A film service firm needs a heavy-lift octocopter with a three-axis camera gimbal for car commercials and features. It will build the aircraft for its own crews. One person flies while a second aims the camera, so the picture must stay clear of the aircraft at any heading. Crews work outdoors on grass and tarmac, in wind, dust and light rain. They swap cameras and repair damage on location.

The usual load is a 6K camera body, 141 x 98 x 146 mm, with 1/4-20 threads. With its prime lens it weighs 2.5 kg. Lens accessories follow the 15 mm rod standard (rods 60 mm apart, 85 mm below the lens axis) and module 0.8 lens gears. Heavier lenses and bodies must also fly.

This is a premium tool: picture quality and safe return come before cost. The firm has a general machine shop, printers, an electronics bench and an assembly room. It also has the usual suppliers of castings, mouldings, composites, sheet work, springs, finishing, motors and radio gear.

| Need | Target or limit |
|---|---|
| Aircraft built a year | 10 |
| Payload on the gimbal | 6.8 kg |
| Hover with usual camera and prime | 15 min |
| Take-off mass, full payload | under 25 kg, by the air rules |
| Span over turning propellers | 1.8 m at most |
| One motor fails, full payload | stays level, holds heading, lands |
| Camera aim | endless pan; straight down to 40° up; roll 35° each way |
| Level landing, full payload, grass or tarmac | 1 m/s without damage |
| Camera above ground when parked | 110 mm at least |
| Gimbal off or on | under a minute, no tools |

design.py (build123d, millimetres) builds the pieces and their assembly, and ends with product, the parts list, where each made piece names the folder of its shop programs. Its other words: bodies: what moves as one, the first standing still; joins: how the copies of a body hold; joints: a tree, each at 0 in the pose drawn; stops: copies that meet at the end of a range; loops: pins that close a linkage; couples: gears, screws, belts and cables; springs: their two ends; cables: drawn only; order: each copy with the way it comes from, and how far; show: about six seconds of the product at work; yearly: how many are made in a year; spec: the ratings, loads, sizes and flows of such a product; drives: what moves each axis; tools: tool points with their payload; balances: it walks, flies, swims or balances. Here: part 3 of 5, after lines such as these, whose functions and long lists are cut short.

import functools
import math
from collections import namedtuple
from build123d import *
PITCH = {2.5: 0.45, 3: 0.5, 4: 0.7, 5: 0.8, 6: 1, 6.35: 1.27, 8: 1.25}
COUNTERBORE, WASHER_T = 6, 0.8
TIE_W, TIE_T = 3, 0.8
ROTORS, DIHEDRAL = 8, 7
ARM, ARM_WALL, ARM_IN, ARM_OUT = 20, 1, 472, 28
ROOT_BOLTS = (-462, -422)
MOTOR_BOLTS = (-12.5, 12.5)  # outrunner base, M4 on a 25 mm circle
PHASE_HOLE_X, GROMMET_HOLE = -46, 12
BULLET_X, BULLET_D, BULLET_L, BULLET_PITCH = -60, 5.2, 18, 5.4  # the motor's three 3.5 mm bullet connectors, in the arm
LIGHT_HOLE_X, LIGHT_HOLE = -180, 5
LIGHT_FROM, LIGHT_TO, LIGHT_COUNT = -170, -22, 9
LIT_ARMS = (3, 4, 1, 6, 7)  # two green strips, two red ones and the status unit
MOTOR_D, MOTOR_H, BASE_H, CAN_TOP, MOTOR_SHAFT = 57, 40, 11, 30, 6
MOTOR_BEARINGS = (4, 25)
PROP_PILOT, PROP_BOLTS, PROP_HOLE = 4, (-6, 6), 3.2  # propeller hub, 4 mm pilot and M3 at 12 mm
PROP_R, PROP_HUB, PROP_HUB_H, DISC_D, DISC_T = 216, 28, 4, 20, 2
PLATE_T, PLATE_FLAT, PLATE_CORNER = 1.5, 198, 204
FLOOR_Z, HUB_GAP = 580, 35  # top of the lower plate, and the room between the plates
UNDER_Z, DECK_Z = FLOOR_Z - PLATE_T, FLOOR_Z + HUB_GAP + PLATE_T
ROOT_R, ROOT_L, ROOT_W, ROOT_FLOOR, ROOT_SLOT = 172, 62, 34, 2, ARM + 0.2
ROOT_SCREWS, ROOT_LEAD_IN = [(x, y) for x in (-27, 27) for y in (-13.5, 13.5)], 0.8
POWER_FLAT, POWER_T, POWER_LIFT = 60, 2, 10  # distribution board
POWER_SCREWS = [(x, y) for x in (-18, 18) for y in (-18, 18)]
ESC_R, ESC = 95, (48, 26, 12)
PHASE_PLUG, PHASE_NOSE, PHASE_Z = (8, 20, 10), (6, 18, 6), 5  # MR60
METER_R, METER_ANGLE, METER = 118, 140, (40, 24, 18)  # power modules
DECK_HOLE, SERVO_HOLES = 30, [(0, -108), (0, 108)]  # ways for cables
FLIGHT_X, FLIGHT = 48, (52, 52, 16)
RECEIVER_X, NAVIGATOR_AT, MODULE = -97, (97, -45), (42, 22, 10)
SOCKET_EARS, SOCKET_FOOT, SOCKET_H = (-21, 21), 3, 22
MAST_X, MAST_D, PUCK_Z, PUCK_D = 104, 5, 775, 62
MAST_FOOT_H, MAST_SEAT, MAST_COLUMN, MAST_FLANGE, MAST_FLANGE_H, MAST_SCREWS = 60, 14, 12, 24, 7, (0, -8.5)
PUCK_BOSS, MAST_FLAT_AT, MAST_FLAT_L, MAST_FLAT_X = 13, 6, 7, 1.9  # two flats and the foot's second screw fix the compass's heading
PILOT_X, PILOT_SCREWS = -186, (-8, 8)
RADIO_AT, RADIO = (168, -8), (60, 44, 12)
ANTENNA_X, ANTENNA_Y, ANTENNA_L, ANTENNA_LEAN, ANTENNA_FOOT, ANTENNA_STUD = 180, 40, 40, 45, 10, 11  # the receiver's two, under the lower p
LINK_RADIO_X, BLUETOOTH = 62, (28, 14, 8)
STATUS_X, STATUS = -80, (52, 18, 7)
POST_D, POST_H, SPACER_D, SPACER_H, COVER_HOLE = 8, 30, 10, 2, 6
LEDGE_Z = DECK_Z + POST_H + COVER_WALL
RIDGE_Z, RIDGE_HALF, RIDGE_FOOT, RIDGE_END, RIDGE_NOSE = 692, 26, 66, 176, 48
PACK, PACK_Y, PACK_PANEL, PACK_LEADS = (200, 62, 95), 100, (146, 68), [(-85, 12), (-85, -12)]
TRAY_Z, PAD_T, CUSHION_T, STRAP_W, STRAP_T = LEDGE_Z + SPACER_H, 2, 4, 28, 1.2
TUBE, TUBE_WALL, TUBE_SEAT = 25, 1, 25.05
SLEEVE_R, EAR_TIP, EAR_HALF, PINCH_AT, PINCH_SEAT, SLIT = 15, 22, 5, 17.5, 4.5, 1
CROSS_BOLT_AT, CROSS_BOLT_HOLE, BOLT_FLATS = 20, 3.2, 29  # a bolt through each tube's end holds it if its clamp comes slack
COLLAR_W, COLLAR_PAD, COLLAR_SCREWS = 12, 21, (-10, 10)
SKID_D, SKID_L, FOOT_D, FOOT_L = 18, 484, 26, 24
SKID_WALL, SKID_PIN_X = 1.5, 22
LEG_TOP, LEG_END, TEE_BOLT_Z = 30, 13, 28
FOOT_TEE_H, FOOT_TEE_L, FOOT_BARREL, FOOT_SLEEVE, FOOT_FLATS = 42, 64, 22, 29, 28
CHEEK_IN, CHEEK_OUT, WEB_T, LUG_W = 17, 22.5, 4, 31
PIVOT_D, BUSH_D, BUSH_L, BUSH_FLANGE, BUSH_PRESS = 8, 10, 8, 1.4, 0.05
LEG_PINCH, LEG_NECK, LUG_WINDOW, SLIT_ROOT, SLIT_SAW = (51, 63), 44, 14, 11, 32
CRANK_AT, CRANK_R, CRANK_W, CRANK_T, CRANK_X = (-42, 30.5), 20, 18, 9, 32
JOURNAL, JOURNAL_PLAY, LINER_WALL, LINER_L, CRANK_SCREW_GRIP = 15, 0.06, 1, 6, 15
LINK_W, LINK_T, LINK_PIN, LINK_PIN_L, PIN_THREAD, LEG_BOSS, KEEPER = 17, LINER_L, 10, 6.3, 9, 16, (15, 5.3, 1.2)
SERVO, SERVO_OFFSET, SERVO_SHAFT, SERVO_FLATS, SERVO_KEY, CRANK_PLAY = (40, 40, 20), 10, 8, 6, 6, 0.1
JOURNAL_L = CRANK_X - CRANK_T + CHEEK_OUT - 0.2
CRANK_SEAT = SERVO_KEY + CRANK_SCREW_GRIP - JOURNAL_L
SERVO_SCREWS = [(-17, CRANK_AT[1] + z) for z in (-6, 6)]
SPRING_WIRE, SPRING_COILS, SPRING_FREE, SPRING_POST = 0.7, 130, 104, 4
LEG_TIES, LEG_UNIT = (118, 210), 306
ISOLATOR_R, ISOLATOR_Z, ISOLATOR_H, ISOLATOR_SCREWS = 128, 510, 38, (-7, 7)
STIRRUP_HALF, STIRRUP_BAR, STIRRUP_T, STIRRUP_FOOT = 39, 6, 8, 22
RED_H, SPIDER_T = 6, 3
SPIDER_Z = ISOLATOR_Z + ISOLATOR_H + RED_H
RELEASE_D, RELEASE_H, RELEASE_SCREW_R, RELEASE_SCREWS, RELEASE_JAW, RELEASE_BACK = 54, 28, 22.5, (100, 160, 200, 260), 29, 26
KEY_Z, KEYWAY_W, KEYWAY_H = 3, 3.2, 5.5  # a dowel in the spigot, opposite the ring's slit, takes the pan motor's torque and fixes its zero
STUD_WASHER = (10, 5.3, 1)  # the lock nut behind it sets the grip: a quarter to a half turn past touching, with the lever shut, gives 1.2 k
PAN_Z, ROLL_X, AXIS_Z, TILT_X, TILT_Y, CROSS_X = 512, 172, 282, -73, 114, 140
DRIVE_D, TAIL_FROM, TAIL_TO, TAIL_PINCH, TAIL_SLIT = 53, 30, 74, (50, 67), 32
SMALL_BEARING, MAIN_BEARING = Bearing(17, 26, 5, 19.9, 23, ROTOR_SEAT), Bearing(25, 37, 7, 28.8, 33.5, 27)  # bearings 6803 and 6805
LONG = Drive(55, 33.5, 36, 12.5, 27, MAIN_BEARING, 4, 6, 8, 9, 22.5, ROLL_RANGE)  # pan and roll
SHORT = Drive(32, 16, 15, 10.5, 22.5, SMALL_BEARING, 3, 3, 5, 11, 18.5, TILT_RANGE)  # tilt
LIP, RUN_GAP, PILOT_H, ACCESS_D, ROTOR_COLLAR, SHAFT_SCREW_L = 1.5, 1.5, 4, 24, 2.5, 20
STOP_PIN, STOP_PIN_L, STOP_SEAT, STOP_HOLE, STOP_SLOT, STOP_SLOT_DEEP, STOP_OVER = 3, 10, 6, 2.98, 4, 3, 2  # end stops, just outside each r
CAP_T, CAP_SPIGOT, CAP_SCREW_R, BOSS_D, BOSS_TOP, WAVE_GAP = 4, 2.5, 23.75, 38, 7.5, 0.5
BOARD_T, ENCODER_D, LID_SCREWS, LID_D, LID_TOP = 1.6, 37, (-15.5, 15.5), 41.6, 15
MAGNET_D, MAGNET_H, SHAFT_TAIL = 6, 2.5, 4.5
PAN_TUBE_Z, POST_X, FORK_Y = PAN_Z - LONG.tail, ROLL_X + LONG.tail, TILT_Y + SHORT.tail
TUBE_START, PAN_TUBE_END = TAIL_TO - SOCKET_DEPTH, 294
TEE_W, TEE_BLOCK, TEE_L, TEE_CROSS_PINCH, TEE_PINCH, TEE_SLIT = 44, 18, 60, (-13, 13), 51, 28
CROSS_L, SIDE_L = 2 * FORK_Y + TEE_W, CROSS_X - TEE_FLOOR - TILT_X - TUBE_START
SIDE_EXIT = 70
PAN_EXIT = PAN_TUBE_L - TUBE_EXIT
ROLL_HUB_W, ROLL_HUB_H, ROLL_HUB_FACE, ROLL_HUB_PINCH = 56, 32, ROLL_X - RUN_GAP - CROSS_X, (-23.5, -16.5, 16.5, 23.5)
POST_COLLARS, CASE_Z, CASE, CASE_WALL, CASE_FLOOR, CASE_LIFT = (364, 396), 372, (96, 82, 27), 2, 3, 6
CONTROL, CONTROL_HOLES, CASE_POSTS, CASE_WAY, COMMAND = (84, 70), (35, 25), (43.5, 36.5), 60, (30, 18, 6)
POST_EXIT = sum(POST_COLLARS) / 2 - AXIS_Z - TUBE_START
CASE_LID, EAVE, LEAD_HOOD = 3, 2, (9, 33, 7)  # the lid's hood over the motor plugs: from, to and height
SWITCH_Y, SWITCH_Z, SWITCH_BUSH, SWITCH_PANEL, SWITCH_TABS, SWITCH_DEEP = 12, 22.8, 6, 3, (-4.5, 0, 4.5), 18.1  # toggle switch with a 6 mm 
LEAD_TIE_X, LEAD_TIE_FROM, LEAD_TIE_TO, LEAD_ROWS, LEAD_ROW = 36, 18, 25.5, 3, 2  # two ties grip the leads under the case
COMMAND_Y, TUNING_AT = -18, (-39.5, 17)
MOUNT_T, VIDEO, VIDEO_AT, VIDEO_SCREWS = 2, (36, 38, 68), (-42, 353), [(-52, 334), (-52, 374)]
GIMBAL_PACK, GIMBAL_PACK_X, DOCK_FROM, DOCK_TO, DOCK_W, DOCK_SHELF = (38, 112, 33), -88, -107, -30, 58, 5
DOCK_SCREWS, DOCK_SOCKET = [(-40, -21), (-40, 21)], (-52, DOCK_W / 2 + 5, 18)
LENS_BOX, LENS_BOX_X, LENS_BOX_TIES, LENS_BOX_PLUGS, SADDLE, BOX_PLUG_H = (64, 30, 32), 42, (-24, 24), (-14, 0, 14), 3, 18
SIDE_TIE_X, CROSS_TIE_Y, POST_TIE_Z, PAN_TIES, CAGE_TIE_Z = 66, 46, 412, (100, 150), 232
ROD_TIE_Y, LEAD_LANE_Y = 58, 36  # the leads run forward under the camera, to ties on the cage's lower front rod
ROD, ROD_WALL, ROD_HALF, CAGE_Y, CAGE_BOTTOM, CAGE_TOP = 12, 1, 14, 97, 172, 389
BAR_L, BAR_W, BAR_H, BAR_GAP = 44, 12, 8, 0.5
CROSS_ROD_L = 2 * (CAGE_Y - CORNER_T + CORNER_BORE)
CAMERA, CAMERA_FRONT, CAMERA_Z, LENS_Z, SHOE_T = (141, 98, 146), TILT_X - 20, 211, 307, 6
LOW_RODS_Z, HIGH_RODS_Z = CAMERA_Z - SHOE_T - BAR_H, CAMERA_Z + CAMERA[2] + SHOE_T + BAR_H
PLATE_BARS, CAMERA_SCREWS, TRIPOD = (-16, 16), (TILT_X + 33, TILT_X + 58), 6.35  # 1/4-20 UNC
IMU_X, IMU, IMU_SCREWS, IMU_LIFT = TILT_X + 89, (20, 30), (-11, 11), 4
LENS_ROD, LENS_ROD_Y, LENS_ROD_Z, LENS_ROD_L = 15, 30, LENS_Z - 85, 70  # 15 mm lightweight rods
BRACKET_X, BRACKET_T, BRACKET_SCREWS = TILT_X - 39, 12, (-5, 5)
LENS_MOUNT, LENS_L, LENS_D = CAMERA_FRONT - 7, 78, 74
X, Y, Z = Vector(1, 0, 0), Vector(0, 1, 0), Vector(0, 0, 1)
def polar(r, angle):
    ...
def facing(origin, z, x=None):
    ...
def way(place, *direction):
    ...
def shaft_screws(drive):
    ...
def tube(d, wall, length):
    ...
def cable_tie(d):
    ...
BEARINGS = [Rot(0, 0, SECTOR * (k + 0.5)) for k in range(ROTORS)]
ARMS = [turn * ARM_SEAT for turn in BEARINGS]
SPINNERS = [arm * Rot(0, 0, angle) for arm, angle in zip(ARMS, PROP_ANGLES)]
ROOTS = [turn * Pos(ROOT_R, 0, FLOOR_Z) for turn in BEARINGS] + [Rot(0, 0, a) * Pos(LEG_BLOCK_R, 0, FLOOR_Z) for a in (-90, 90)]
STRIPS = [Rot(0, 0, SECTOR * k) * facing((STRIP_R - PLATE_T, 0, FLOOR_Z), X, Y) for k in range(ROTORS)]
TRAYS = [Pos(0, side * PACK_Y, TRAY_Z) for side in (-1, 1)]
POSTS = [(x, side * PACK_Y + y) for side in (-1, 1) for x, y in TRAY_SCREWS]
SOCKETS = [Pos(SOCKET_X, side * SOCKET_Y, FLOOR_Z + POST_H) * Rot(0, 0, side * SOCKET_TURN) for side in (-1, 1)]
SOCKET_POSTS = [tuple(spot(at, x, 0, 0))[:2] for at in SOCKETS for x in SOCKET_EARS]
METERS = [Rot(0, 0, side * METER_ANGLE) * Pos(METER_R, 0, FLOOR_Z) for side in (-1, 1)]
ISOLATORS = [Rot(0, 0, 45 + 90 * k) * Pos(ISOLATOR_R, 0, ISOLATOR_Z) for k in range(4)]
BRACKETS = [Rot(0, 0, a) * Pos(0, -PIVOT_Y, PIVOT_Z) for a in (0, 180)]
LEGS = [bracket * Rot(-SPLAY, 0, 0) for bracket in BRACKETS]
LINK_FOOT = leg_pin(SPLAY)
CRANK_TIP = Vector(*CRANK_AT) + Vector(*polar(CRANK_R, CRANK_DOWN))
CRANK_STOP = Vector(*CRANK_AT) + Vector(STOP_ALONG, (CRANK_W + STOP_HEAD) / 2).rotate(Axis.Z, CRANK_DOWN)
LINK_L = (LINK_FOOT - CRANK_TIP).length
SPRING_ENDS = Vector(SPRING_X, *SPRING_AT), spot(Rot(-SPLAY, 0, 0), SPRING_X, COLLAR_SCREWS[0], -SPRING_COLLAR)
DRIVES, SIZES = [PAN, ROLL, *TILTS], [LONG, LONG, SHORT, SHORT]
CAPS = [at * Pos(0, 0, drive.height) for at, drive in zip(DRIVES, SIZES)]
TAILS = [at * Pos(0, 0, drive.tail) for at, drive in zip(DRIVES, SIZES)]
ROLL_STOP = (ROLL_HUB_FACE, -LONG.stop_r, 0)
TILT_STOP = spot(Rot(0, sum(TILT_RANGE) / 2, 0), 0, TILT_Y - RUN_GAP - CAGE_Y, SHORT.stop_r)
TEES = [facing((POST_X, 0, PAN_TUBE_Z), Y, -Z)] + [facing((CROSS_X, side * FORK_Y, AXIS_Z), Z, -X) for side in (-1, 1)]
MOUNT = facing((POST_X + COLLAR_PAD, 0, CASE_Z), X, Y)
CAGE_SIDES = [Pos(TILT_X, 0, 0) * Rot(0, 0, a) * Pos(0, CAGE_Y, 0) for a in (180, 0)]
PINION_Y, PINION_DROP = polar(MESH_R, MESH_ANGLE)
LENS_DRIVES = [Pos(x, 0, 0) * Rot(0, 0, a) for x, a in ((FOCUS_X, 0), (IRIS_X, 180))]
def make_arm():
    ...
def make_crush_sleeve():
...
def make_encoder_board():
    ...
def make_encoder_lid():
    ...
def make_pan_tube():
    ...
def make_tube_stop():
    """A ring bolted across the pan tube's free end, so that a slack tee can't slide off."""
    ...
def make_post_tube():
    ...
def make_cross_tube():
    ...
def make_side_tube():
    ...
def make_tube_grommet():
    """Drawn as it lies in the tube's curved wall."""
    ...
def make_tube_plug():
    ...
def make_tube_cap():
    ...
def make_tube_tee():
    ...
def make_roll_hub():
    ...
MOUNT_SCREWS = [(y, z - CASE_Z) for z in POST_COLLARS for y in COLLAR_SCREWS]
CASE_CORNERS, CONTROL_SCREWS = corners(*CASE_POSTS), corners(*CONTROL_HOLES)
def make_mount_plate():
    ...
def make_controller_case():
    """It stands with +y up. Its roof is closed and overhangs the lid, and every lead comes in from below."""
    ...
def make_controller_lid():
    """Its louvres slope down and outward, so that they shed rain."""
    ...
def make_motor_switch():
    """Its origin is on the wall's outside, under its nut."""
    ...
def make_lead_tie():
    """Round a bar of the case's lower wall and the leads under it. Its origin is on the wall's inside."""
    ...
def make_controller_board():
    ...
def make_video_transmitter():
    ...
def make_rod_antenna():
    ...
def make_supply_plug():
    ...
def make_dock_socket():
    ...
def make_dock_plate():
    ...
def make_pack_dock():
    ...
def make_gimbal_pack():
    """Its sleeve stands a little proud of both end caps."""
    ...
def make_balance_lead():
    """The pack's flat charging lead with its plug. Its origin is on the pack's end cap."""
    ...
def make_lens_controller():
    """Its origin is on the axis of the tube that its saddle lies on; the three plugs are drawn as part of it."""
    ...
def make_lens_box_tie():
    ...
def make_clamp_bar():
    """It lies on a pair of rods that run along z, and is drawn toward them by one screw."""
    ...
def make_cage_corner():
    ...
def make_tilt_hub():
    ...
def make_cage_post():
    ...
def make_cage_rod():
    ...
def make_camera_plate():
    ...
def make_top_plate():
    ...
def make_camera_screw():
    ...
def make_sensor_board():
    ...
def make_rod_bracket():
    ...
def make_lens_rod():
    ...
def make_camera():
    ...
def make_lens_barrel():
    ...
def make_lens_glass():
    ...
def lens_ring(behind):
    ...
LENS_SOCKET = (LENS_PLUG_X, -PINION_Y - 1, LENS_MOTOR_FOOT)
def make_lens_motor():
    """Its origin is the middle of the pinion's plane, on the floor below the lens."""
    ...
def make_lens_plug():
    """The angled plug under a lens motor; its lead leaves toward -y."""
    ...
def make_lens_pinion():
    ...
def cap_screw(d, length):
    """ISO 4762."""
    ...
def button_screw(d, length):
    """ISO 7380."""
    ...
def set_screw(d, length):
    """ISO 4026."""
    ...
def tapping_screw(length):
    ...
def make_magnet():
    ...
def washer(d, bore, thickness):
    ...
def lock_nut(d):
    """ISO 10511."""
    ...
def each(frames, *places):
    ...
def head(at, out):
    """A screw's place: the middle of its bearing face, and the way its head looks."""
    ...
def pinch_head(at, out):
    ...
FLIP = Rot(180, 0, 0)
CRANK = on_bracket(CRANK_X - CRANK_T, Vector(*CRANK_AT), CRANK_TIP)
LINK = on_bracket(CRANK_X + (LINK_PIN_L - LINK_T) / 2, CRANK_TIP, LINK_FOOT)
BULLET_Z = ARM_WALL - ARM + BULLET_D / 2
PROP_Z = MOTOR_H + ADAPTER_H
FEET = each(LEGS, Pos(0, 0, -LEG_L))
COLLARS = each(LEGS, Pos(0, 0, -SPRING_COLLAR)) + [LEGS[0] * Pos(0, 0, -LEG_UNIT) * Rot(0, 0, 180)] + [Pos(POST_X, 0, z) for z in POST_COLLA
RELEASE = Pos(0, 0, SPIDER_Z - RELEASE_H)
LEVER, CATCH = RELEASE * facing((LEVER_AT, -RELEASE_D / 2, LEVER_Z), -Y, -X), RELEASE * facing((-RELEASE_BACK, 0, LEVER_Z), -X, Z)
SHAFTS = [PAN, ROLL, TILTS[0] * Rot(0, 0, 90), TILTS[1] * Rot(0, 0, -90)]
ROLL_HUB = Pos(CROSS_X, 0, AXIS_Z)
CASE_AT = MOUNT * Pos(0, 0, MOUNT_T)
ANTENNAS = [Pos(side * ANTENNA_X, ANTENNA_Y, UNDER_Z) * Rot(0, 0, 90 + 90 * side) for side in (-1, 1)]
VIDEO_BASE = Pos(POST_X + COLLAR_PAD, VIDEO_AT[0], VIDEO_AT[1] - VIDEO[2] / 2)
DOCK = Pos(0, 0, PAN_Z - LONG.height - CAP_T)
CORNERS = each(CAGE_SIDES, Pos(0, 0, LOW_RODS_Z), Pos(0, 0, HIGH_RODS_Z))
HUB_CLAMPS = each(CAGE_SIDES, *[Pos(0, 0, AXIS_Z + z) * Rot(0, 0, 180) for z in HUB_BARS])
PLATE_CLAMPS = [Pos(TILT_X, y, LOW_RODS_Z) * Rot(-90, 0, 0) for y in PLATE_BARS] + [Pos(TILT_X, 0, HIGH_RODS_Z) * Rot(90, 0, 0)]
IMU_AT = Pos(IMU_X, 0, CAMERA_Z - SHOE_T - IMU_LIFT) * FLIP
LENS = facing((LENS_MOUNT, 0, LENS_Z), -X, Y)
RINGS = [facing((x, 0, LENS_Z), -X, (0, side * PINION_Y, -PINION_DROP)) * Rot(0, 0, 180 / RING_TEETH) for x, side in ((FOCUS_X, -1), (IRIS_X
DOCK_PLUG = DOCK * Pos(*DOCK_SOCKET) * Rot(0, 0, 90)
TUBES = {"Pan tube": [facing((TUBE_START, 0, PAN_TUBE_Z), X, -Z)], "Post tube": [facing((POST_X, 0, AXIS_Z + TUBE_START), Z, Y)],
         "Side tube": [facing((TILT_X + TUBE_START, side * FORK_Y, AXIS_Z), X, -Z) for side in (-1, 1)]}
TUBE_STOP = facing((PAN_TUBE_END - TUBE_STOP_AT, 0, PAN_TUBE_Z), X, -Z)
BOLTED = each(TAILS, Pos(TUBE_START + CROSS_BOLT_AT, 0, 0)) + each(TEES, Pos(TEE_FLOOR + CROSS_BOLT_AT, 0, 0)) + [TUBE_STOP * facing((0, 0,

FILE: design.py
SMALL_BEARINGS = each(CAPS, Pos(0, 0, -CAP_SPIGOT)) + each(DRIVES[2:], Pos(0, 0, LIP))
LENS_BOX_AT = Pos(LENS_BOX_X, -FORK_Y, AXIS_Z)
LIGHT = Pos((LIGHT_FROM + LIGHT_TO) / 2, 0, -ARM) * FLIP

AT = {
    "Lower plate": [Pos(0, 0, UNDER_Z)],
    "Upper plate": [Pos(0, 0, DECK_Z - PLATE_T)],
    "Vent strip": STRIPS,
    "Root block": ROOTS,
    "Lower plate screw, thread lock": each(ROOTS[:ROTORS], *[head((x, y, -PLATE_T), -Z) for x, y in ROOT_SCREWS]),
    "Upper plate screw, thread lock": each(ROOTS, *[head((x, y, HUB_GAP + PLATE_T), Z) for x, y in ROOT_SCREWS]),
    "Arm": ARMS,
    "Crush sleeve": each(ARMS, *[facing((x, -ARM / 2, -ARM / 2), Y) for x in ROOT_BOLTS], *[Pos(x, 0, -ARM) for x in MOTOR_BOLTS]),
    "Root bolt, thread lock": each(ARMS, *[head((x, ROOT_W / 2, -ARM / 2), Y) for x in ROOT_BOLTS]),
    "Arm plug": each(ARMS, facing((ARM_OUT, 0, -ARM / 2), X, Y)),
    "Grommet": each(ARMS, Pos(PHASE_HOLE_X, 0, 0)),
    "Bullet connector": each(ARMS, *[facing((BULLET_X, n * BULLET_PITCH, BULLET_Z), -X) for n in (-1, 0, 1)]),
    "Plate grommet": [Pos(x, y, FLOOR_Z) for x, y in SERVO_HOLES] + [Pos(MAST_X, 0, RIDGE_Z)],
    "Light grommet": each([ARMS[k] for k in LIT_ARMS], Pos(LIGHT_HOLE_X, 0, -ARM) * FLIP),
    "Green light strip": each([ARMS[k] for k in LIT_ARMS[:2]], LIGHT),
    "Red light strip": each([ARMS[k] for k in LIT_ARMS[2:4]], LIGHT),
    "Status unit": [ARMS[7] * Pos(STATUS_X, 0, -ARM) * FLIP],
    "Status tie": [ARMS[7] * Pos(STATUS_X, 0, 0)],
    "Motor base": ARMS,
    "Motor stator": ARMS,
    "Motor bearing": each(ARMS, *[Pos(0, 0, z) for z in MOTOR_BEARINGS]),
    "Motor can": SPINNERS,
    "Motor bell": SPINNERS,
    "Motor screw, thread lock": each(ARMS, *[head((x, 0, -ARM), -Z) for x in MOTOR_BOLTS]),
    "Gold adapter": each(SPINNERS[0::2], Pos(0, 0, MOTOR_H)),
    "Silver adapter": each(SPINNERS[1::2], Pos(0, 0, MOTOR_H)),
    "Propeller CW": each(SPINNERS[0::2], Pos(0, 0, PROP_Z)),
    "Propeller CCW": each(SPINNERS[1::2], Pos(0, 0, PROP_Z)),
    "Clamp disc": each(SPINNERS, Pos(0, 0, PROP_Z + PROP_HUB_H)),
    "Clamp disc screw, thread lock": each(SPINNERS, *[head((0, y, PROP_Z + PROP_HUB_H + DISC_T), Z) for y in PROP_BOLTS]),
    "Board standoff": [Pos(x, y, FLOOR_Z) for x, y in POWER_SCREWS],
    "Power board": [Pos(0, 0, FLOOR_Z + POWER_LIFT)],
    "Board screw": [head((x, y, z), out) for z, out in ((UNDER_Z, -Z), (FLOOR_Z + POWER_LIFT + POWER_T, Z)) for x, y in POWER_SCREWS],
    "Speed controller": each(BEARINGS, Pos(ESC_R, 0, FLOOR_Z)),
    "Phase plug": each(BEARINGS, facing((ESC_R + ESC[0] / 2, 0, FLOOR_Z + PHASE_Z), X, Z)),
    "Power module": METERS,
    "Flight controller pad": [Pos(side * FLIGHT_X, 0, DECK_Z) for side in (-1, 1)],
    "Flight controller": [Pos(side * FLIGHT_X, 0, DECK_Z + PAD_T) for side in (-1, 1)],
    "Receiver": [Pos(RECEIVER_X, 0, DECK_Z) * Rot(0, 0, 90)],
    "Navigation unit": [Pos(*NAVIGATOR_AT, DECK_Z)],
    "Socket standoff": [Pos(x, y, FLOOR_Z) for x, y in SOCKET_POSTS],
    "Pack socket": SOCKETS,
    "Socket screw": [head((x, y, z), out) for z, out in ((UNDER_Z, -Z), (FLOOR_Z + POST_H + SOCKET_FOOT, Z)) for x, y in SOCKET_POSTS],
    "Pack plug": each(SOCKETS, Pos(0, 0, SOCKET_H)),
    "Cover standoff": [Pos(x, y, DECK_Z) for x, y in POSTS],
    "Standoff screw": [head((x, y, DECK_Z - PLATE_T), -Z) for x, y in POSTS],
    "Cover": [Pos()],
    "Tray spacer": [Pos(x, y, LEDGE_Z) for x, y in POSTS],
    "Pack tray": TRAYS,
    "Tray screw": [head((x, y, TRAY_Z + PLATE_T), Z) for x, y in POSTS],
    "Pack pad": each(TRAYS, Pos(0, 0, PLATE_T)),
    "Flight pack": each(TRAYS, Pos(0, 0, PLATE_T + CUSHION_T)),
    "Pack gauge": each(TRAYS, facing((3 - PACK[0] / 2, 0, PLATE_T + CUSHION_T + PACK[2] / 2), -X, -Y)),
    "Pack strap": TRAYS,
    "Mast foot": [Pos(MAST_X, 0, DECK_Z)],
    "Mast foot screw, thread lock": [head((MAST_X + x, 0, DECK_Z - PLATE_T), -Z) for x in MAST_SCREWS],
    "Mast": [Pos(MAST_X, 0, MAST_Z)],
    "Satellite antenna": [Pos(MAST_X, 0, PUCK_Z)],
    "Mast set screw, thread lock": [head((MAST_X + MAST_FLAT_X + 4, 0, z), X) for z in (MAST_Z + MAST_FLAT_AT, PUCK_Z - MAST_FLAT_AT)],
    "Pilot camera": [Pos(PILOT_X, 0, UNDER_Z)],
    "Pilot camera screw": [head((PILOT_X, y, FLOOR_Z), Z) for y in PILOT_SCREWS],
    "Telemetry radio": [Pos(*RADIO_AT, UNDER_Z) * FLIP],
    "Link radio": [Pos(LINK_RADIO_X, 0, UNDER_Z) * FLIP],
    "Receiver antenna": ANTENNAS,
    "Antenna nut": each(ANTENNAS, Pos(0, 0, PLATE_T)),

    "Leg bracket": BRACKETS,
    "Bracket screw, thread lock": each(ROOTS[ROTORS:], *[head((x, y, -PLATE_T - WEB_T), -Z) for x, y in ROOT_SCREWS]),
    "Leg socket": LEGS,
    "Pivot bush": each(LEGS, *[facing((side * LUG_W / 2, 0, 0), X * side) for side in (-1, 1)]),
    "Pivot screw": each(BRACKETS, head((CHEEK_OUT, 0, 0), -X)),
    "Pivot nut": each(BRACKETS, facing((CHEEK_OUT, 0, 0), X)),
    "Servo case": each(BRACKETS, facing((CHEEK_OUT, *CRANK_AT), X, Y)),
    "Servo output": each(BRACKETS, CRANK * Pos(0, 0, SERVO_KEY - JOURNAL_L)),

    "Servo screw, thread lock": each(BRACKETS, *[head((CHEEK_OUT + SERVO[0], y, z), X) for y, z in SERVO_SCREWS]),
    "Crank bush": each(BRACKETS, *[facing((side * CHEEK_OUT, *CRANK_AT), X * side) for side in (-1, 1)]),
    "Crank": each(BRACKETS, CRANK),
    "Crank screw, thread lock": each(BRACKETS, CRANK * Pos(0, 0, CRANK_SEAT)),
    "Stop screw, thread lock": each(BRACKETS, head((-CHEEK_OUT, CRANK_STOP.X, CRANK_STOP.Y), -X)),
    "Leg link": each(BRACKETS, LINK),
    "Link bush": each(BRACKETS, *[LINK * Pos(x, 0, LINK_T) for x in (0, LINK_L)]),
    "Link washer": each(BRACKETS, *[head((-CRANK_X - LINK_PIN_L, p.X, p.Y), -X) for p in (CRANK_TIP, LINK_FOOT)]),
    "Link screw, thread lock": each(BRACKETS, *[head((-CRANK_X - LINK_PIN_L - KEEPER[2], p.X, p.Y), -X) for p in (CRANK_TIP, LINK_FOOT)]),
    "Spring post, thread lock": each(BRACKETS, *[head((x, p.Y, p.Z), X) for x, p in zip((CHEEK_OUT, COLLAR_PAD), SPRING_ENDS)]),
    "Leg spring": each(BRACKETS, facing(SPRING_ENDS[0], SPRING_ENDS[1] - SPRING_ENDS[0]) * Pos(0, 0, SPRING_POST / 2)),
    "Leg tube": each(FEET, Pos(0, 0, LEG_END)),
    "Foot tee": FEET,
    "Foot bolt": each(FEET, head((FOOT_FLATS / 2, 0, TEE_BOLT_Z), X)),
    "Foot nut": each(FEET, facing((-FOOT_FLATS / 2, 0, TEE_BOLT_Z), -X)),
    "Skid": each(FEET, facing((-SKID_L / 2, 0, 0), X, Y)),
    "Skid pin": each(FEET, facing((SKID_PIN_X, -FOOT_BARREL / 2, 0), Y)),
    "Skid cap": each(FEET, *[facing((side * SKID_L / 2, 0, 0), X * side) for side in (-1, 1)]),
    "Leg tie": [LEGS[0] * Pos(0, 0, TIE_W / 2 - z) for z in LEG_TIES],
    "Tube collar": COLLARS,
    "Pilot transmitter": [COLLARS[2] * facing((COLLAR_PAD, 0, 0), X, Y)],
    "Transmitter screw": [COLLARS[2] * head((COLLAR_PAD + 2, y, 0), X) for y in COLLAR_SCREWS],
    "Socket pinch screw": each(LEGS, *[pinch_head((0, PINCH_AT, -z), X) for z in LEG_PINCH]),
    "Collar pinch screw": each(COLLARS, pinch_head((0, PINCH_AT, 0), X)),

    "Stirrup": each(ISOLATORS, facing((0, 0, 0), X, Y)),
    "Stirrup screw, thread lock": each(ISOLATORS, *[head((0, side * STIRRUP_HALF, FLOOR_Z - ISOLATOR_Z), Z) for side in (-1, 1)]),
    "Rope isolator": ISOLATORS,
    "Isolator foot screw, thread lock": each(ISOLATORS, *[head((0, y, -STIRRUP_BAR), -Z) for y in ISOLATOR_SCREWS]),
    "Red spacer": each(ISOLATORS, Pos(0, 0, ISOLATOR_H)),
    "Isolator top screw, thread lock": each(ISOLATORS, *[head((0, y, ISOLATOR_H + RED_H + SPIDER_T), Z) for y in ISOLATOR_SCREWS]),
    "Spider": [Pos(0, 0, SPIDER_Z)],
    "Release ring": [RELEASE],
    "Release screw, thread lock": [head((*polar(RELEASE_SCREW_R, a), SPIDER_Z + SPIDER_T), Z) for a in RELEASE_SCREWS],
    "Release stud": [LEVER],
    "Release lever": [LEVER],
    "Release washer": [LEVER * head((0, 0, -RELEASE_D), -Z)],
    "Release nut": [LEVER * head((0, 0, -RELEASE_D - STUD_WASHER[2]), -Z)],
    "Catch body": [CATCH],
    "Catch pin": [CATCH],
    "Spigot": [Pos(0, 0, PAN_Z + RUN_GAP) * Rot(0, 0, 180)],
    "Spigot key": [RELEASE * facing((-ACCESS_D / 2, 0, KEY_Z), -X)],

    "Long housing": DRIVES[:2],
    "Short housing": DRIVES[2:],
    "Long shaft": SHAFTS[:2],
    "Short shaft": SHAFTS[2:],
    "Long stator": each(DRIVES[:2], Pos(0, 0, LONG.stator_z)),
    "Short stator": each(DRIVES[2:], Pos(0, 0, SHORT.stator_z)),
    "Long rotor": each(DRIVES[:2], Pos(0, 0, LONG.stator_z)),
    "Short rotor": each(DRIVES[2:], Pos(0, 0, SHORT.stator_z)),
    "Main bearing inner ring": each(DRIVES[:2], Pos(0, 0, LIP)),
    "Main bearing outer ring": each(DRIVES[:2], Pos(0, 0, LIP)),
    "Bearing inner ring": SMALL_BEARINGS,
    "Bearing outer ring": SMALL_BEARINGS,
    "Wave washer": each(CAPS, Pos(0, 0, SMALL_BEARING.width - CAP_SPIGOT)),
    "Wire bush": each(TAILS, facing((TUBE_START, 0, 0), X)),
    "Drive cap": CAPS,
    "Pan cap screw": [CAPS[0] * Pos(*polar(CAP_SCREW_R, 45 + 90 * k), CAP_T + MOUNT_T) for k in range(4)],
    "Cap screw": each(CAPS[1:], *[Pos(*polar(CAP_SCREW_R, 45 + 90 * k), CAP_T) for k in range(4)]),
    "Encoder magnet": each(CAPS, Pos(0, 0, SHAFT_TAIL - MAGNET_H)),
    "Encoder board": each(CAPS, Pos(0, 0, BOSS_TOP)),
    "Encoder lid": CAPS,
    "Lid screw": each(CAPS, *[Pos(0, y, LID_TOP) for y in LID_SCREWS]),
    "Long shaft screw, thread lock": each(SHAFTS[:2], *[head((x, y, -RUN_GAP - PILOT_H - LONG.grip), -Z) for x, y in shaft_screws(LONG)]),
    "Shaft screw, thread lock": each(SHAFTS[2:], *[head((x, y, -RUN_GAP - PILOT_H - SHORT.grip), -Z) for x, y in shaft_screws(SHORT)]),
    "Stop pin": [ROLL_HUB * facing(ROLL_STOP, X) * Pos(0, 0, -STOP_SEAT), CAGE_SIDES[0] * Pos(0, 0, AXIS_Z) * facing(TILT_STOP, Y) * Pos(0, 0, -STOP_SEAT)],
    "Tail pinch screw, thread lock": each(TAILS, *[pinch_head((x, side * PINCH_AT, 0), Z) for x in TAIL_PINCH for side in (-1, 1)]),
    "Cross bolt": each(BOLTED, head((0, 0, BOLT_FLATS / 2), Z)),
    "Cross nut": each(BOLTED, facing((0, 0, -BOLT_FLATS / 2), -Z)),

    **TUBES,
    "Tube grommet": [at * Pos(0, 0, z) for frames, z in zip(TUBES.values(), (PAN_EXIT, POST_EXIT, SIDE_EXIT)) for at in frames],
    "Cross tube": [facing((CROSS_X, -CROSS_L / 2, AXIS_Z), Y, Z)],
    "Tube cap": [facing((PAN_TUBE_END, 0, PAN_TUBE_Z), X)],
    "Tube stop": [TUBE_STOP],
    "Tube plug": [facing((CROSS_X, side * CROSS_L / 2, AXIS_Z), Y * side) for side in (-1, 1)],
    "Tube tee": TEES,
    "Tee pinch screw, thread lock": each(TEES, *[pinch_head((-PINCH_AT, y, 0), Z) for y in TEE_CROSS_PINCH], *[pinch_head((TEE_PINCH, side * PINCH_AT, 0), Z) for side in (-1, 1)]),
    "Roll hub": [ROLL_HUB],
    "Hub pinch screw, thread lock": [ROLL_HUB * pinch_head((-PINCH_AT, y, 0), Z) for y in ROLL_HUB_PINCH],
    "Mount plate": [MOUNT],
    "Controller case": [CASE_AT],
    "Case screw": [CASE_AT * Pos(x, y, CASE_FLOOR) for x, y in MOUNT_SCREWS],
    "Controller board": [CASE_AT * Pos(0, 0, CASE_FLOOR + CASE_LIFT)],
    "Controller board screw": [CASE_AT * Pos(x, y, CASE_FLOOR + CASE_LIFT + BOARD_T) for x, y in CONTROL_SCREWS],
    "Controller lid": [CASE_AT * Pos(0, 0, CASE[2])],
    "Controller lid screw": [CASE_AT * Pos(x, y, CASE[2] + CASE_LID) for x, y in CASE_CORNERS],
    "Gimbal receiver": [CASE_AT * facing((CASE[0] / 2, COMMAND_Y, CASE[2] / 2), X, Y)],
    "Tuning radio": [CASE_AT * facing((*TUNING_AT, CASE[2] + CASE_LID), Z, Y)],
    "Motor switch": [CASE_AT * facing((CASE[0] / 2, SWITCH_Y, SWITCH_Z), X, Y)],
    "Lead tie": [CASE_AT * Pos(side * LEAD_TIE_X, CASE_WALL - CASE[1] / 2, LEAD_TIE_FROM) for side in (-1, 1)],
    "Video transmitter": [VIDEO_BASE],
    "Video screw": [head((POST_X + COLLAR_PAD + MOUNT_T, y, z), X) for y, z in VIDEO_SCREWS],
    "Rod antenna": [VIDEO_BASE * Pos(-7, -8, 0)],
    "Supply plug": [VIDEO_BASE * Pos(-28, -4, 0), DOCK_PLUG],
    "Dock socket": [DOCK_PLUG],
    "Dock plate": [DOCK * Pos(0, 0, -MOUNT_T)],
    "Pack dock": [DOCK],
    "Dock screw": [DOCK * head((x, y, -MOUNT_T), -Z) for x, y in DOCK_SCREWS],
    "Hook and loop pad": [DOCK * Pos(GIMBAL_PACK_X, 0, DOCK_SHELF)],
    "Gimbal pack": [DOCK * Pos(GIMBAL_PACK_X, 0, DOCK_SHELF + PAD_T)],
    "Balance lead": [DOCK * Pos(GIMBAL_PACK_X - 11, GIMBAL_PACK[1] / 2 - 1, DOCK_SHELF + PAD_T + GIMBAL_PACK[2] / 2)],
    "Lens controller": [LENS_BOX_AT],
    "Lens controller tie": [LENS_BOX_AT * Pos(x, 0, 0) for x in LENS_BOX_TIES],
    "Tube tie": [facing((x, 0, PAN_TUBE_Z), X, -Y) for x in PAN_TIES] + [facing((POST_X, 0, POST_TIE_Z), Z, -Y), facing((SIDE_TIE_X, FORK_Y, AXIS_Z), X, Z)]
    + [facing((CROSS_X, side * CROSS_TIE_Y, AXIS_Z), Y, -Z) for side in (-1, 1)],

    "Tilt hub": each(CAGE_SIDES, Pos(0, 0, AXIS_Z)),
    "Cage post": each(CAGE_SIDES, *[Pos(x, 0, CAGE_BOTTOM) for x in (-ROD_HALF, ROD_HALF)]),
    "Cage tie": [facing((TILT_X - ROD_HALF, side * CAGE_Y, CAGE_TIE_Z), Z, X) for side in (-1, 1)]
    + [facing((TILT_X - ROD_HALF, side * ROD_TIE_Y, LOW_RODS_Z), Y, -Z) for side in (-1, 1)],
    "Cage corner": CORNERS,
    "Cage rod": [facing((TILT_X + x, -CROSS_ROD_L / 2, z), Y) for z in (LOW_RODS_Z, HIGH_RODS_Z) for x in (-ROD_HALF, ROD_HALF)],
    "Clamp bar": CORNERS + HUB_CLAMPS + each(PLATE_CLAMPS, Pos(), FLIP),
    "Bar screw": each(CORNERS + HUB_CLAMPS, head((0, BAR_H, 0), Y)),
    "Plate clamp washer": each(PLATE_CLAMPS, head((0, BAR_H, 0), Y)),
    "Plate clamp screw": each(PLATE_CLAMPS, head((0, BAR_H + WASHER_T, 0), Y)),
    "Camera plate": [Pos(0, 0, CAMERA_Z - SHOE_T)],
    "Top plate": [Pos(0, 0, CAMERA_Z + CAMERA[2])],
    "Camera screw": [head((x, 0, CAMERA_Z - SHOE_T), -Z) for x in CAMERA_SCREWS] + [Pos(CAMERA_SCREWS[0], 0, CAMERA_Z + CAMERA[2] + SHOE_T)],
    "Sensor spacer": [IMU_AT * Pos(0, y, -IMU_LIFT) for y in IMU_SCREWS],
    "Sensor board": [IMU_AT],
    "Sensor screw": [IMU_AT * Pos(0, y, BOARD_T) for y in IMU_SCREWS],
    "Rod bracket": [facing((BRACKET_X, 0, CAMERA_Z), X, Y)],
    "Rod bracket screw": [head((BRACKET_X + BRACKET_T / 2, y, CAMERA_Z - SHOE_T), -Z) for y in BRACKET_SCREWS],
    "Lens rod": [facing((BRACKET_X + BRACKET_T, side * LENS_ROD_Y, LENS_ROD_Z), -X) for side in (-1, 1)],
    "Camera": [Pos(0, 0, CAMERA_Z)],
    "Lens barrel": [LENS],
    "Lens glass": [LENS * Pos(0, 0, LENS_L - 4)],
    "Focus ring": RINGS[:1],
    "Iris ring": RINGS[1:],
    "Lens motor": LENS_DRIVES,
    "Lens plug": each(LENS_DRIVES, Pos(LENS_SOCKET)),
    "Lens pinion": each(LENS_DRIVES, facing((0, -PINION_Y, LENS_Z - PINION_DROP), X, (0, PINION_Y, PINION_DROP))),
}


def copies(name, piece):
    return [place * piece for place in AT[name]]


if __name__ == "__main__":
    adapter, pinch_screw, standoff = make_prop_adapter(), cap_screw(3, 12), tube(POST_D, (POST_D - 3) / 2, POST_H)
    assembly = Compound(children=[
        *copies("Lower plate", make_lower_plate()),  # Lower plate
        *copies("Upper plate", make_upper_plate()),  # Upper plate
        *copies("Vent strip", make_vent_strip()),  # Vent strip
        *copies("Root block", make_root_block()),  # Root block
        *copies("Lower plate screw, thread lock", button_screw(3, 8)),  # Lower plate screw, thread lock
        *copies("Upper plate screw, thread lock", button_screw(3, 8)),  # Upper plate screw, thread lock
        *copies("Arm", make_arm()),  # Arm
        *copies("Crush sleeve", make_crush_sleeve()),  # Crush sleeve
        *copies("Root bolt, thread lock", button_screw(4, 35)),  # Root bolt, thread lock
        *copies("Arm plug", make_arm_plug()),  # Arm plug
        *copies("Grommet", grommet(ARM_WALL)),  # Grommet
        *copies("Bullet connector", make_bullet_connector()),  # Bullet connector
        *copies("Plate grommet", grommet(PLATE_T)),  # Plate grommet
        *copies("Light grommet", grommet(ARM_WALL, LIGHT_HOLE)),  # Light grommet
        *copies("Green light strip", make_light_strip()),  # Green light strip
        *copies("Red light strip", make_light_strip()),  # Red light strip
        *copies("Status unit", module(STATUS)),  # Status unit
        *copies("Status tie", make_status_tie()),  # Status tie
        *copies("Motor base", make_motor_base()),  # Motor base
        *copies("Motor stator", make_motor_stator()),  # Motor stator
        *copies("Motor bearing", make_motor_bearing()),  # Motor bearing
        *copies("Motor can", make_motor_can()),  # Motor can
        *copies("Motor bell", make_motor_bell()),  # Motor bell
        *copies("Motor screw, thread lock", button_screw(4, 25)),  # Motor screw, thread lock
        *copies("Gold adapter", adapter),  # Gold adapter
        *copies("Silver adapter", adapter),  # Silver adapter
        *copies("Propeller CW", make_propeller_cw()),  # Propeller CW
        *copies("Propeller CCW", make_propeller_ccw()),  # Propeller CCW
        *copies("Clamp disc", make_prop_disc()),  # Clamp disc
        *copies("Clamp disc screw, thread lock", button_screw(3, 20)),  # Clamp disc screw, thread lock
        *copies("Board standoff", make_board_standoff()),  # Board standoff
        *copies("Power board", make_power_board()),  # Power board
        *copies("Board screw", button_screw(3, 6)),  # Board screw
        *copies("Speed controller", make_speed_controller()),  # Speed controller
        *copies("Phase plug", make_phase_plug()),  # Phase plug
        *copies("Power module", module(METER)),  # Power module
        *copies("Flight controller pad", module((*FLIGHT[:2], PAD_T))),  # Flight controller pad
        *copies("Flight controller", module(FLIGHT)),  # Flight controller
        *copies("Receiver", module(MODULE)),  # Receiver
        *copies("Navigation unit", module(MODULE)),  # Navigation unit
        *copies("Socket standoff", standoff),  # Socket standoff
        *copies("Pack socket", make_pack_socket()),  # Pack socket
        *copies("Socket screw", button_screw(3, 8)),  # Socket screw
        *copies("Pack plug", make_pack_plug()),  # Pack plug
        *copies("Cover standoff", standoff),  # Cover standoff
        *copies("Standoff screw", button_screw(3, 8)),  # Standoff screw
        *copies("Cover", make_cover()),  # Cover
        *copies("Tray spacer", make_tray_spacer()),  # Tray spacer
        *copies("Pack tray", make_pack_tray()),  # Pack tray
        *copies("Tray screw", button_screw(3, 12)),  # Tray screw
        *copies("Pack pad", make_pack_pad()),  # Pack pad
        *copies("Flight pack", make_flight_pack()),  # Flight pack
        *copies("Pack gauge", make_pack_gauge()),  # Pack gauge
        *copies("Pack strap", make_pack_strap()),  # Pack strap
        *copies("Mast foot", make_mast_foot()),  # Mast foot
        *copies("Mast foot screw, thread lock", button_screw(3, 8)),  # Mast foot screw, thread lock
        *copies("Mast", make_mast()),  # Mast
        *copies("Satellite antenna", make_satellite_antenna()),  # Satellite antenna
        *copies("Mast set screw, thread lock", set_screw(3, 4)),  # Mast set screw, thread lock
        *copies("Pilot camera", make_pilot_camera()),  # Pilot camera
        *copies("Pilot camera screw", button_screw(3, 6)),  # Pilot camera screw
        *copies("Telemetry radio", make_telemetry_radio()),  # Telemetry radio
        *copies("Link radio", module(BLUETOOTH)),  # Link radio
        *copies("Receiver antenna", make_receiver_antenna()),  # Receiver antenna
        *copies("Antenna nut", lock_nut(6)),  # Antenna nut
        *copies("Leg bracket", make_leg_bracket()),  # Leg bracket
        *copies("Bracket screw, thread lock", cap_screw(3, 12)),  # Bracket screw, thread lock
        *copies("Leg socket", make_leg_socket()),  # Leg socket
        *copies("Pivot bush", make_pivot_bush()),  # Pivot bush
        *copies("Pivot screw", shoulder_screw(PIVOT_D, 2 * CHEEK_OUT, 6, 11)),  # Pivot screw
        *copies("Pivot nut", lock_nut(6)),  # Pivot nut
        *copies("Servo case", make_servo_case()),  # Servo case
        *copies("Servo output", make_servo_output()),  # Servo output
        *copies("Servo screw, thread lock", cap_screw(3, 45)),  # Servo screw, thread lock
        *copies("Crank", make_crank()),  # Crank
        *copies("Crank bush", lined_bush(JOURNAL)),  # Crank bush
        *copies("Stop screw, thread lock", cap_screw(4, 6)),  # Stop screw, thread lock
        *copies("Crank screw, thread lock", cap_screw(3, 20)),  # Crank screw, thread lock
        *copies("Leg link", make_leg_link()),  # Leg link
        *copies("Link bush", lined_bush(LINK_PIN)),  # Link bush
        *copies("Link washer", washer(*KEEPER)),  # Link washer
        *copies("Link screw, thread lock", button_screw(5, 10)),  # Link screw, thread lock
        *copies("Spring post, thread lock", shoulder_screw(SPRING_POST, 8, 3, 4)),  # Spring post, thread lock
        *copies("Leg spring", make_leg_spring()),  # Leg spring
        *copies("Leg tube", make_leg_tube()),  # Leg tube
        *copies("Foot tee", make_foot_tee()),  # Foot tee
        *copies("Foot bolt", cap_screw(3, 35)),  # Foot bolt
        *copies("Foot nut", lock_nut(3)),  # Foot nut
        *copies("Skid", make_skid()),  # Skid
        *copies("Skid pin", make_dowel(FOOT_BARREL)),  # Skid pin
        *copies("Skid cap", make_skid_cap()),  # Skid cap
        *copies("Leg tie", cable_tie(TUBE)),  # Leg tie
        *copies("Tube collar", make_tube_collar()),  # Tube collar
        *copies("Pilot transmitter", make_pilot_transmitter()),  # Pilot transmitter
        *copies("Transmitter screw", button_screw(3, 8)),  # Transmitter screw
        *copies("Socket pinch screw", pinch_screw),  # Socket pinch screw
        *copies("Collar pinch screw", pinch_screw),  # Collar pinch screw
        *copies("Stirrup", make_stirrup()),  # Stirrup
        *copies("Stirrup screw, thread lock", button_screw(3, 8)),  # Stirrup screw, thread lock
        *copies("Rope isolator", make_rope_isolator()),  # Rope isolator
        *copies("Isolator foot screw, thread lock", button_screw(3, 12)),  # Isolator foot screw, thread lock
        *copies("Red spacer", make_red_spacer()),  # Red spacer
        *copies("Isolator top screw, thread lock", button_screw(3, 16)),  # Isolator top screw, thread lock
        *copies("Spider", make_spider()),  # Spider
        *copies("Release ring", make_release_ring()),  # Release ring
        *copies("Release screw, thread lock", button_screw(3, 10)),  # Release screw, thread lock
        *copies("Release stud", make_release_stud()),  # Release stud
        *copies("Release lever", make_release_lever()),  # Release lever
        *copies("Release washer", washer(*STUD_WASHER)),  # Release washer
        *copies("Release nut", lock_nut(5)),  # Release nut
        *copies("Catch body", make_catch_body()),  # Catch body
        *copies("Catch pin", make_catch_pin()),  # Catch pin
        *copies("Spigot", make_spigot()),  # Spigot
        *copies("Spigot key", make_dowel(STOP_PIN_L)),  # Spigot key
        *copies("Long housing", make_long_housing()),  # Long housing
        *copies("Short housing", make_short_housing()),  # Short housing
        *copies("Long shaft", make_long_shaft()),  # Long shaft
        *copies("Short shaft", make_short_shaft()),  # Short shaft
        *copies("Long stator", stator(LONG.stack)),  # Long stator
        *copies("Short stator", stator(SHORT.stack)),  # Short stator
        *copies("Long rotor", rotor(LONG.stack)),  # Long rotor
        *copies("Short rotor", rotor(SHORT.stack)),  # Short rotor
        *copies("Main bearing inner ring", inner_ring(MAIN_BEARING)),  # Main bearing inner ring
        *copies("Main bearing outer ring", outer_ring(MAIN_BEARING)),  # Main bearing outer ring
        *copies("Bearing inner ring", inner_ring(SMALL_BEARING)),  # Bearing inner ring
        *copies("Bearing outer ring", outer_ring(SMALL_BEARING)),  # Bearing outer ring
        *copies("Wave washer", tube(SMALL_BEARING.outer - 0.3, 2, WAVE_GAP)),  # Wave washer
        *copies("Wire bush", make_wire_bush()),  # Wire bush
        *copies("Drive cap", make_drive_cap()),  # Drive cap
        *copies("Pan cap screw", cap_screw(2.5, 12)),  # Pan cap screw
        *copies("Cap screw", cap_screw(2.5, 10)),  # Cap screw
        *copies("Encoder magnet", make_magnet()),  # Encoder magnet
        *copies("Encoder board", make_encoder_board()),  # Encoder board
        *copies("Encoder lid", make_encoder_lid()),  # Encoder lid
        *copies("Lid screw", cap_screw(2.5, 12)),  # Lid screw
        *copies("Long shaft screw, thread lock", cap_screw(LONG.screw, SHAFT_SCREW_L)),  # Long shaft screw, thread lock
        *copies("Shaft screw, thread lock", cap_screw(SHORT.screw, SHAFT_SCREW_L)),  # Shaft screw, thread lock
        *copies("Stop pin", make_dowel(STOP_PIN_L)),  # Stop pin
        *copies("Tail pinch screw, thread lock", pinch_screw),  # Tail pinch screw, thread lock
        *copies("Cross bolt", cap_screw(3, 35)),  # Cross bolt
        *copies("Cross nut", lock_nut(3)),  # Cross nut
        *copies("Pan tube", make_pan_tube()),  # Pan tube
        *copies("Post tube", make_post_tube()),  # Post tube
        *copies("Cross tube", make_cross_tube()),  # Cross tube
        *copies("Side tube", make_side_tube()),  # Side tube
        *copies("Tube grommet", make_tube_grommet()),  # Tube grommet
        *copies("Tube cap", make_tube_cap()),  # Tube cap
        *copies("Tube stop", make_tube_stop()),  # Tube stop
        *copies("Tube plug", make_tube_plug()),  # Tube plug
        *copies("Tube tee", make_tube_tee()),  # Tube tee
        *copies("Tee pinch screw, thread lock", pinch_screw),  # Tee pinch screw, thread lock
        *copies("Roll hub", make_roll_hub()),  # Roll hub
        *copies("Hub pinch screw, thread lock", pinch_screw),  # Hub pinch screw, thread lock
        *copies("Mount plate", make_mount_plate()),  # Mount plate
        *copies("Controller case", make_controller_case()),  # Controller case
        *copies("Case screw", button_screw(3, 12)),  # Case screw
        *copies("Controller board", make_controller_board()),  # Controller board
        *copies("Controller board screw", tapping_screw(9.5)),  # Controller board screw
        *copies("Controller lid", make_controller_lid()),  # Controller lid
        *copies("Controller lid screw", tapping_screw(9.5)),  # Controller lid screw
        *copies("Gimbal receiver", module(COMMAND)),  # Gimbal receiver
        *copies("Tuning radio", module(BLUETOOTH)),  # Tuning radio
        *copies("Motor switch", make_motor_switch()),  # Motor switch
        *copies("Lead tie", make_lead_tie()),  # Lead tie
        *copies("Video transmitter", make_video_transmitter()),  # Video transmitter
        *copies("Video screw", button_screw(3, 8)),  # Video screw
        *copies("Rod antenna", make_rod_antenna()),  # Rod antenna
        *copies("Supply plug", make_supply_plug()),  # Supply plug
        *copies("Dock socket", make_dock_socket()),  # Dock socket
        *copies("Dock plate", make_dock_plate()),  # Dock plate
        *copies("Pack dock", make_pack_dock()),  # Pack dock
        *copies("Dock screw", tapping_screw(9.5)),  # Dock screw
        *copies("Hook and loop pad", module((GIMBAL_PACK[0] - 2, DOCK_W - 2, PAD_T))),  # Hook and loop pad
        *copies("Gimbal pack", make_gimbal_pack()),  # Gimbal pack
        *copies("Balance lead", make_balance_lead()),  # Balance lead
        *copies("Lens controller", make_lens_controller()),  # Lens controller
        *copies("Lens controller tie", make_lens_box_tie()),  # Lens controller tie
        *copies("Tube tie", cable_tie(TUBE)),  # Tube tie
        *copies("Tilt hub", make_tilt_hub()),  # Tilt hub
        *copies("Cage post", make_cage_post()),  # Cage post
        *copies("Cage tie", cable_tie(ROD)),  # Cage tie
        *copies("Cage corner", make_cage_corner()),  # Cage corner
        *copies("Cage rod", make_cage_rod()),  # Cage rod
        *copies("Clamp bar", make_clamp_bar()),  # Clamp bar
        *copies("Bar screw", cap_screw(4, 16)),  # Bar screw
        *copies("Plate clamp washer", tube(9, 2.35, WASHER_T)),  # Plate clamp washer
        *copies("Plate clamp screw", cap_screw(4, 22)),  # Plate clamp screw
        *copies("Camera plate", make_camera_plate()),  # Camera plate
        *copies("Top plate", make_top_plate()),  # Top plate
        *copies("Camera screw", make_camera_screw()),  # Camera screw
        *copies("Sensor spacer", tube(5, 1.15, IMU_LIFT)),  # Sensor spacer
        *copies("Sensor board", make_sensor_board()),  # Sensor board
        *copies("Sensor screw", cap_screw(2.5, 10)),  # Sensor screw
        *copies("Rod bracket", make_rod_bracket()),  # Rod bracket
        *copies("Rod bracket screw", button_screw(3, 12)),  # Rod bracket screw
        *copies("Lens rod", make_lens_rod()),  # Lens rod
        *copies("Camera", make_camera()),  # Camera
        *copies("Lens barrel", make_lens_barrel()),  # Lens barrel
        *copies("Lens glass", make_lens_glass()),  # Lens glass
        *copies("Focus ring", lens_ring(14)),  # Focus ring
        *copies("Iris ring", lens_ring(6)),  # Iris ring
        *copies("Lens motor", make_lens_motor()),  # Lens motor
        *copies("Lens plug", make_lens_plug()),  # Lens plug
        *copies("Lens pinion", make_lens_pinion()),  # Lens pinion
    ])


# The product

def ids(name, *picks):
    return [f"{name}-{k + 1}" for k in picks or range(len(AT[name]))]


def every(*names):
    return [copy for name in names for copy in ids(name)]

def share(k, sets, *names):
    """The copies of the k-th of several like sub-assemblies."""
    return [copy for name in names for n in [len(AT[name]) // sets] for copy in ids(name, *range(k * n, k * n + n))]


def place_of(copy):
    name, _, number = copy.rpartition("-")
    return AT[name][int(number) - 1]


def put(names, side=Z, travel=45):
    """Steps for copies that come from that side of their own frame."""
    steps = {}
    for copy in names:
        steps.setdefault(tuple(round(v, 6) + 0.0 for v in way(place_of(copy), *side)), []).append(copy)
    return [{"put": some, "from": direction, "travel": travel} for direction, some in steps.items()]


def bring(names, direction, travel=60):
    return [{"put": names, "from": tuple(direction), "travel": travel}]


def build(group, *steps):
    first = {"put": steps[0]}
    return [{"group": group, "steps": [first] + [step for some in steps[1:] for step in some]}]


def tied(names):
    return [{"put": [copy], "in_place": "tied"} for copy in names]


def pairs(first, second, how):
    """Joins each copy of the first list to its share of the second."""
    return [[a, second[k * len(second) // len(first)], how] for k, a in enumerate(first)]


def made(material, finish):
    return {"material": material, "finish": finish}


def unit(name, grams, finish="black plastic", **more):
    return {"bought": name, "grams": grams, "finish": finish, **more}


def thread(d, start, end, male=False, pitch=None):
    return {"male": male, "d": d, "pitch": pitch or PITCH[d], "from": start, "to": end}


ALUMINIUM, HARD_ALUMINIUM, SCREW_STEEL = "aluminium 6061-T6", "aluminium 7075-T6", "alloy steel 42CrMo4"
BLACK, CARBON, BRIGHT = "#1b1c1f anodised", "#26282c anodised", "aluminium"
MOTOR = "brushless outrunner motor 5018 450 KV 6S 1150 W"
SERVO_UNIT = "retract servo actuator 24 V 8 N m with position sensor and two signal inputs"
LONG_MOTOR, SHORT_MOTOR = "frameless torque motor 42 x 36, 14.8 V, 5 A", "frameless torque motor 42 x 15, 14.8 V, 5 A"
CAMERA_UNIT = "6K cinema camera 14.8 V 60 W with geared 25 mm prime lens"
LENS_SERVO = "lens servo motor 12 V 0.7 N m with encoder and 15 mm rod clamp"
CAM_LEVER, PLUNGER = "cam clamp lever M5 x 65 with thrust washer", "sprung index plunger M8 with 5 mm pin and knob"
GIMBAL_PACK_UNIT = "LiPo battery 4S 14.8 V 2.6 Ah 25 C with protection and thermistor"
PACK_UNIT = "hard-case LiPo battery 6S 22.2 V 20 Ah with BMS protection and thermistor"

MADE = {
    **dict.fromkeys(("Lower plate", "Upper plate", "Vent strip", "Pack tray", "Spider", "Mount plate", "Dock plate",
                     "Arm", "Pan tube", "Post tube", "Cross tube", "Side tube", "Cage post", "Cage rod", "Lens rod"),
                    made("carbon fibre CFRP", "#26282c plastic")),
    **dict.fromkeys(("Leg link", "Clamp disc", "Mast", "Leg tube", "Skid"), made(HARD_ALUMINIUM, CARBON)),
    "Crank": made(SCREW_STEEL, "blackened steel"),
    **dict.fromkeys(("Root block", "Mast foot", "Leg bracket", "Foot tee", "Tube collar", "Stirrup", "Release ring", "Spigot", "Long housing",
                     "Short housing", "Drive cap", "Tube tee", "Tube stop", "Roll hub", "Tilt hub", "Cage corner", "Clamp bar", "Camera plate", "Rod bracket"),
                    made(ALUMINIUM, BLACK)),
    **dict.fromkeys(("Crush sleeve", "Tray spacer", "Silver adapter", "Top plate"), made(ALUMINIUM, BRIGHT)),
    **dict.fromkeys(("Long shaft", "Short shaft"), made(HARD_ALUMINIUM, BRIGHT)),
    **dict.fromkeys(("Encoder lid", "Controller case", "Controller lid", "Pack dock"), made("ASA", "black plastic")),
    **dict.fromkeys(("Power board", "Encoder board", "Controller board", "Sensor board"), made("FR4", "green plastic")),
    "Leg socket": made(HARD_ALUMINIUM, BLACK),
    "Gold adapter": made(ALUMINIUM, "#d9a84a anodised"),
    "Red spacer": made(ALUMINIUM, "#c8202c anodised"),
    "Cover": made("ASA", "#34435c plastic"),
    "Pack pad": made("foam", "black rubber"),
    "Pivot bush": made("phosphor bronze", "bronze"),
    "Leg spring": made("stainless steel 304", "stainless steel"),
}
PIECES = {name: {"folder": name.lower().replace(" ", "_").replace("gold_", "prop_").replace("silver_", "prop_"), **how} for name, how in MADE.items()}

SCREWS = {
    "ISO7380 M3x6": ("Board screw", "Pilot camera screw"),
    "ISO7380 M3x8": ("Lower plate screw, thread lock", "Upper plate screw, thread lock", "Standoff screw", "Transmitter screw",
                     "Stirrup screw, thread lock", "Video screw", "Socket screw", "Mast foot screw, thread lock"),
    "ISO7380 M3x10": ("Release screw, thread lock",),
    "ISO7380 M3x12": ("Tray screw", "Isolator foot screw, thread lock", "Case screw", "Rod bracket screw"),
    "ISO7380 M3x16": ("Isolator top screw, thread lock",),
    "ISO7380 M3x20": ("Clamp disc screw, thread lock",),
    "ISO7380 M4x25": ("Motor screw, thread lock",),
    "ISO7380 M4x35": ("Root bolt, thread lock",),
    "ISO7380 M5x10": ("Link screw, thread lock",),
    "ISO4762 M2.5x10": ("Cap screw", "Sensor screw"),
    "ISO4762 M2.5x12": ("Pan cap screw", "Lid screw"),
    "ISO4762 M3x12": ("Bracket screw, thread lock", "Socket pinch screw", "Collar pinch screw", "Tail pinch screw, thread lock",
                      "Tee pinch screw, thread lock", "Hub pinch screw, thread lock"),
    "ISO4762 M3x20": ("Shaft screw, thread lock", "Crank screw, thread lock"),
    "ISO4762 M3x35": ("Foot bolt", "Cross bolt"),
    "ISO4762 M3x45": ("Servo screw, thread lock",),
    "ISO4762 M4x6": ("Stop screw, thread lock",),
    "ISO4762 M4x16": ("Bar screw",),
    "ISO4762 M4x20": ("Long shaft screw, thread lock",),
    "ISO4762 M4x22": ("Plate clamp screw",),
    "ISO7089 M4": ("Plate clamp washer",),
    "ISO7089 M5": ("Release washer",),
    "ISO4026 M3x4": ("Mast set screw, thread lock",),
    "TAPPING 2.9x9.5": ("Controller board screw", "Controller lid screw", "Dock screw"),
    "ISO10511 M3": ("Foot nut", "Cross nut"),
    "ISO7040 M5": ("Release nut",),
    "ISO7040 M6": ("Pivot nut", "Antenna nut"),
    "BEARING 6803": ("Bearing inner ring", "Bearing outer ring"),
    "BEARING 6805": ("Main bearing inner ring", "Main bearing outer ring"),
    "ISO2338 3x10": ("Stop pin", "Spigot key"),
    "ISO2338 3x22": ("Skid pin",),
    "SWITCH toggle": ("Motor switch",),
    "MAGNET 6x2.5": ("Encoder magnet",),
}
PIECES |= {name: {"bought": size} for size, names in SCREWS.items() for name in names}
PIECES |= {
    "Arm plug": unit("soft square tube plug 20 x 20 x 1", 2, "black plastic", material="TPE"),
    "Grommet": unit("rubber grommet for a 12 mm hole, 1 mm groove", 0.4, "black rubber", material="rubber EPDM"),
    "Plate grommet": unit("rubber grommet for a 12 mm hole, 1.5 mm groove", 0.4, "black rubber", material="rubber EPDM"),
    "Light grommet": unit("rubber grommet for a 5 mm hole, 1 mm groove", 0.1, "black rubber", material="rubber EPDM"),
    "Green light strip": unit("LED strip green 24 V 2 W", 3, "#39e08a plastic"),
    "Red light strip": unit("LED strip red 24 V 2 W", 3, "#e8452c plastic"),
    "Status unit": unit("flight status light module 5 V 1 W", 12),
    "Status tie": unit("cable tie 3.6 mm", 0.5, "white plastic", material="PA6", flexible=True),
    "Motor base": unit(MOTOR, 32, BRIGHT, threads=[thread(4, (*polar(MOTOR_BOLTS[1], a), 0), (*polar(MOTOR_BOLTS[1], a), 6.5)) for a in range(0, 360, 90)]),
    "Motor stator": unit(MOTOR, 118, "copper"),
    "Motor bearing": unit(MOTOR, 4, "steel"),
    "Motor can": unit(MOTOR, 54, "#17181b paint"),
    "Motor bell": unit(MOTOR, 26, BRIGHT, threads=[thread(3, (0, y, MOTOR_H), (0, y, MOTOR_H - 6)) for y in PROP_BOLTS]),
    "Propeller CW": unit("carbon propeller 17 x 5.8 CW", 30, "#3a4150 plastic"),
    "Propeller CCW": unit("carbon propeller 17 x 5.8 CCW", 30, "#3a4150 plastic"),
    "Board standoff": unit("aluminium hex standoff M3 x 10", 0.5, BRIGHT, material=ALUMINIUM, threads=[thread(3, (0, 0, 0), (0, 0, POWER_LIFT))]),
    **dict.fromkeys(("Cover standoff", "Socket standoff"),
                    unit("aluminium round standoff 8 x 30, M3", 3.5, BRIGHT, material=ALUMINIUM, threads=[thread(3, (0, 0, 0), (0, 0, POST_H))])),
    "Speed controller": unit("brushless speed controller ESC 6S 60 A with heat sink and two signal inputs", 42, "#a5262c paint"),
    "Phase plug": unit("MR60 three-pole motor plug 60 A", 4, "yellow plastic"),
    "Bullet connector": unit("3.5 mm gold bullet connector pair 60 A in heat-shrink sleeves", 1.5),
    "Power module": unit("power module 6S 250 A with current and voltage sensor and 5 V 3 A regulator", 45),
    "Flight controller pad": unit("self-adhesive damping pad 52 x 52 x 2", 1, "black rubber", material="foam"),
    "Flight controller": unit("flight controller with IMU, barometer and two power inputs 5 V 3 W", 45, "grey plastic"),
    "Receiver": unit("radio control receiver 2.4 GHz 5 V 0.5 W with two antenna sockets", 14),
    "Receiver antenna": unit("2.4 GHz dipole antenna with M6 foot and coaxial lead", 9, threads=[thread(6, (0, 0, 0), (0, 0, ANTENNA_STUD), True)]),
    "Link radio": unit("Bluetooth serial radio module 5 V 0.1 W", 4),
    "Tuning radio": unit("Bluetooth serial radio module 3.3 V 0.1 W for two links", 4),
    "Gimbal receiver": unit("satellite radio receiver 2.4 GHz 3.3 V 0.1 W", 4),
    "Navigation unit": unit("navigation board with two bus ports 5 V 0.5 W", 14),
    "Pack socket": unit("QS10 panel socket 180 A", 32, "grey plastic"),
    "Pack plug": unit("QS10 anti-spark plug 180 A", 28, "#b9bcc2 plastic"),
    "Flight pack": unit(PACK_UNIT, 2350, "#4d4541 plastic"),
    "Pack gauge": unit(PACK_UNIT, 20, "#a9a69c plastic"),
    "Pack strap": unit("hook and loop battery strap 28 mm", 9, "#22252e plastic", material="fabric", flexible=True),
    "Satellite antenna": unit("GPS antenna with compass 5 V 0.5 W and plug-in lead", 34, "white plastic",
                              threads=[thread(3, (MAST_D / 2, 0, -MAST_FLAT_AT), (PUCK_BOSS / 2, 0, -MAST_FLAT_AT))]),
    "Pilot camera": unit("FPV pilot camera 7 to 26 V 1 W with foot", 28, threads=[thread(3, (0, y, 0), (0, y, -6)) for y in PILOT_SCREWS]),
    "Telemetry radio": unit("telemetry radio 868 MHz 5 V 1 W with stub antenna", 38),
    "Pilot transmitter": unit("FPV video transmitter 5.8 GHz 7 to 26 V 2 W with antenna", 22),
    "Pivot screw": unit("shoulder screw ISO 7379 8 x 45 M6, class 12.9", 24, "blackened steel", material=SCREW_STEEL, threads=[thread(6, (0, 0, 0), (0, 0, -11), True)]),
    "Link washer": unit("large washer ISO 7093 M5", 1.4, "steel", material="stainless steel 304"),
    "Link bush": unit("PTFE-lined plain bush ISO 3547 10 x 12 x 6", 1.5, "steel", material="steel DC01"),
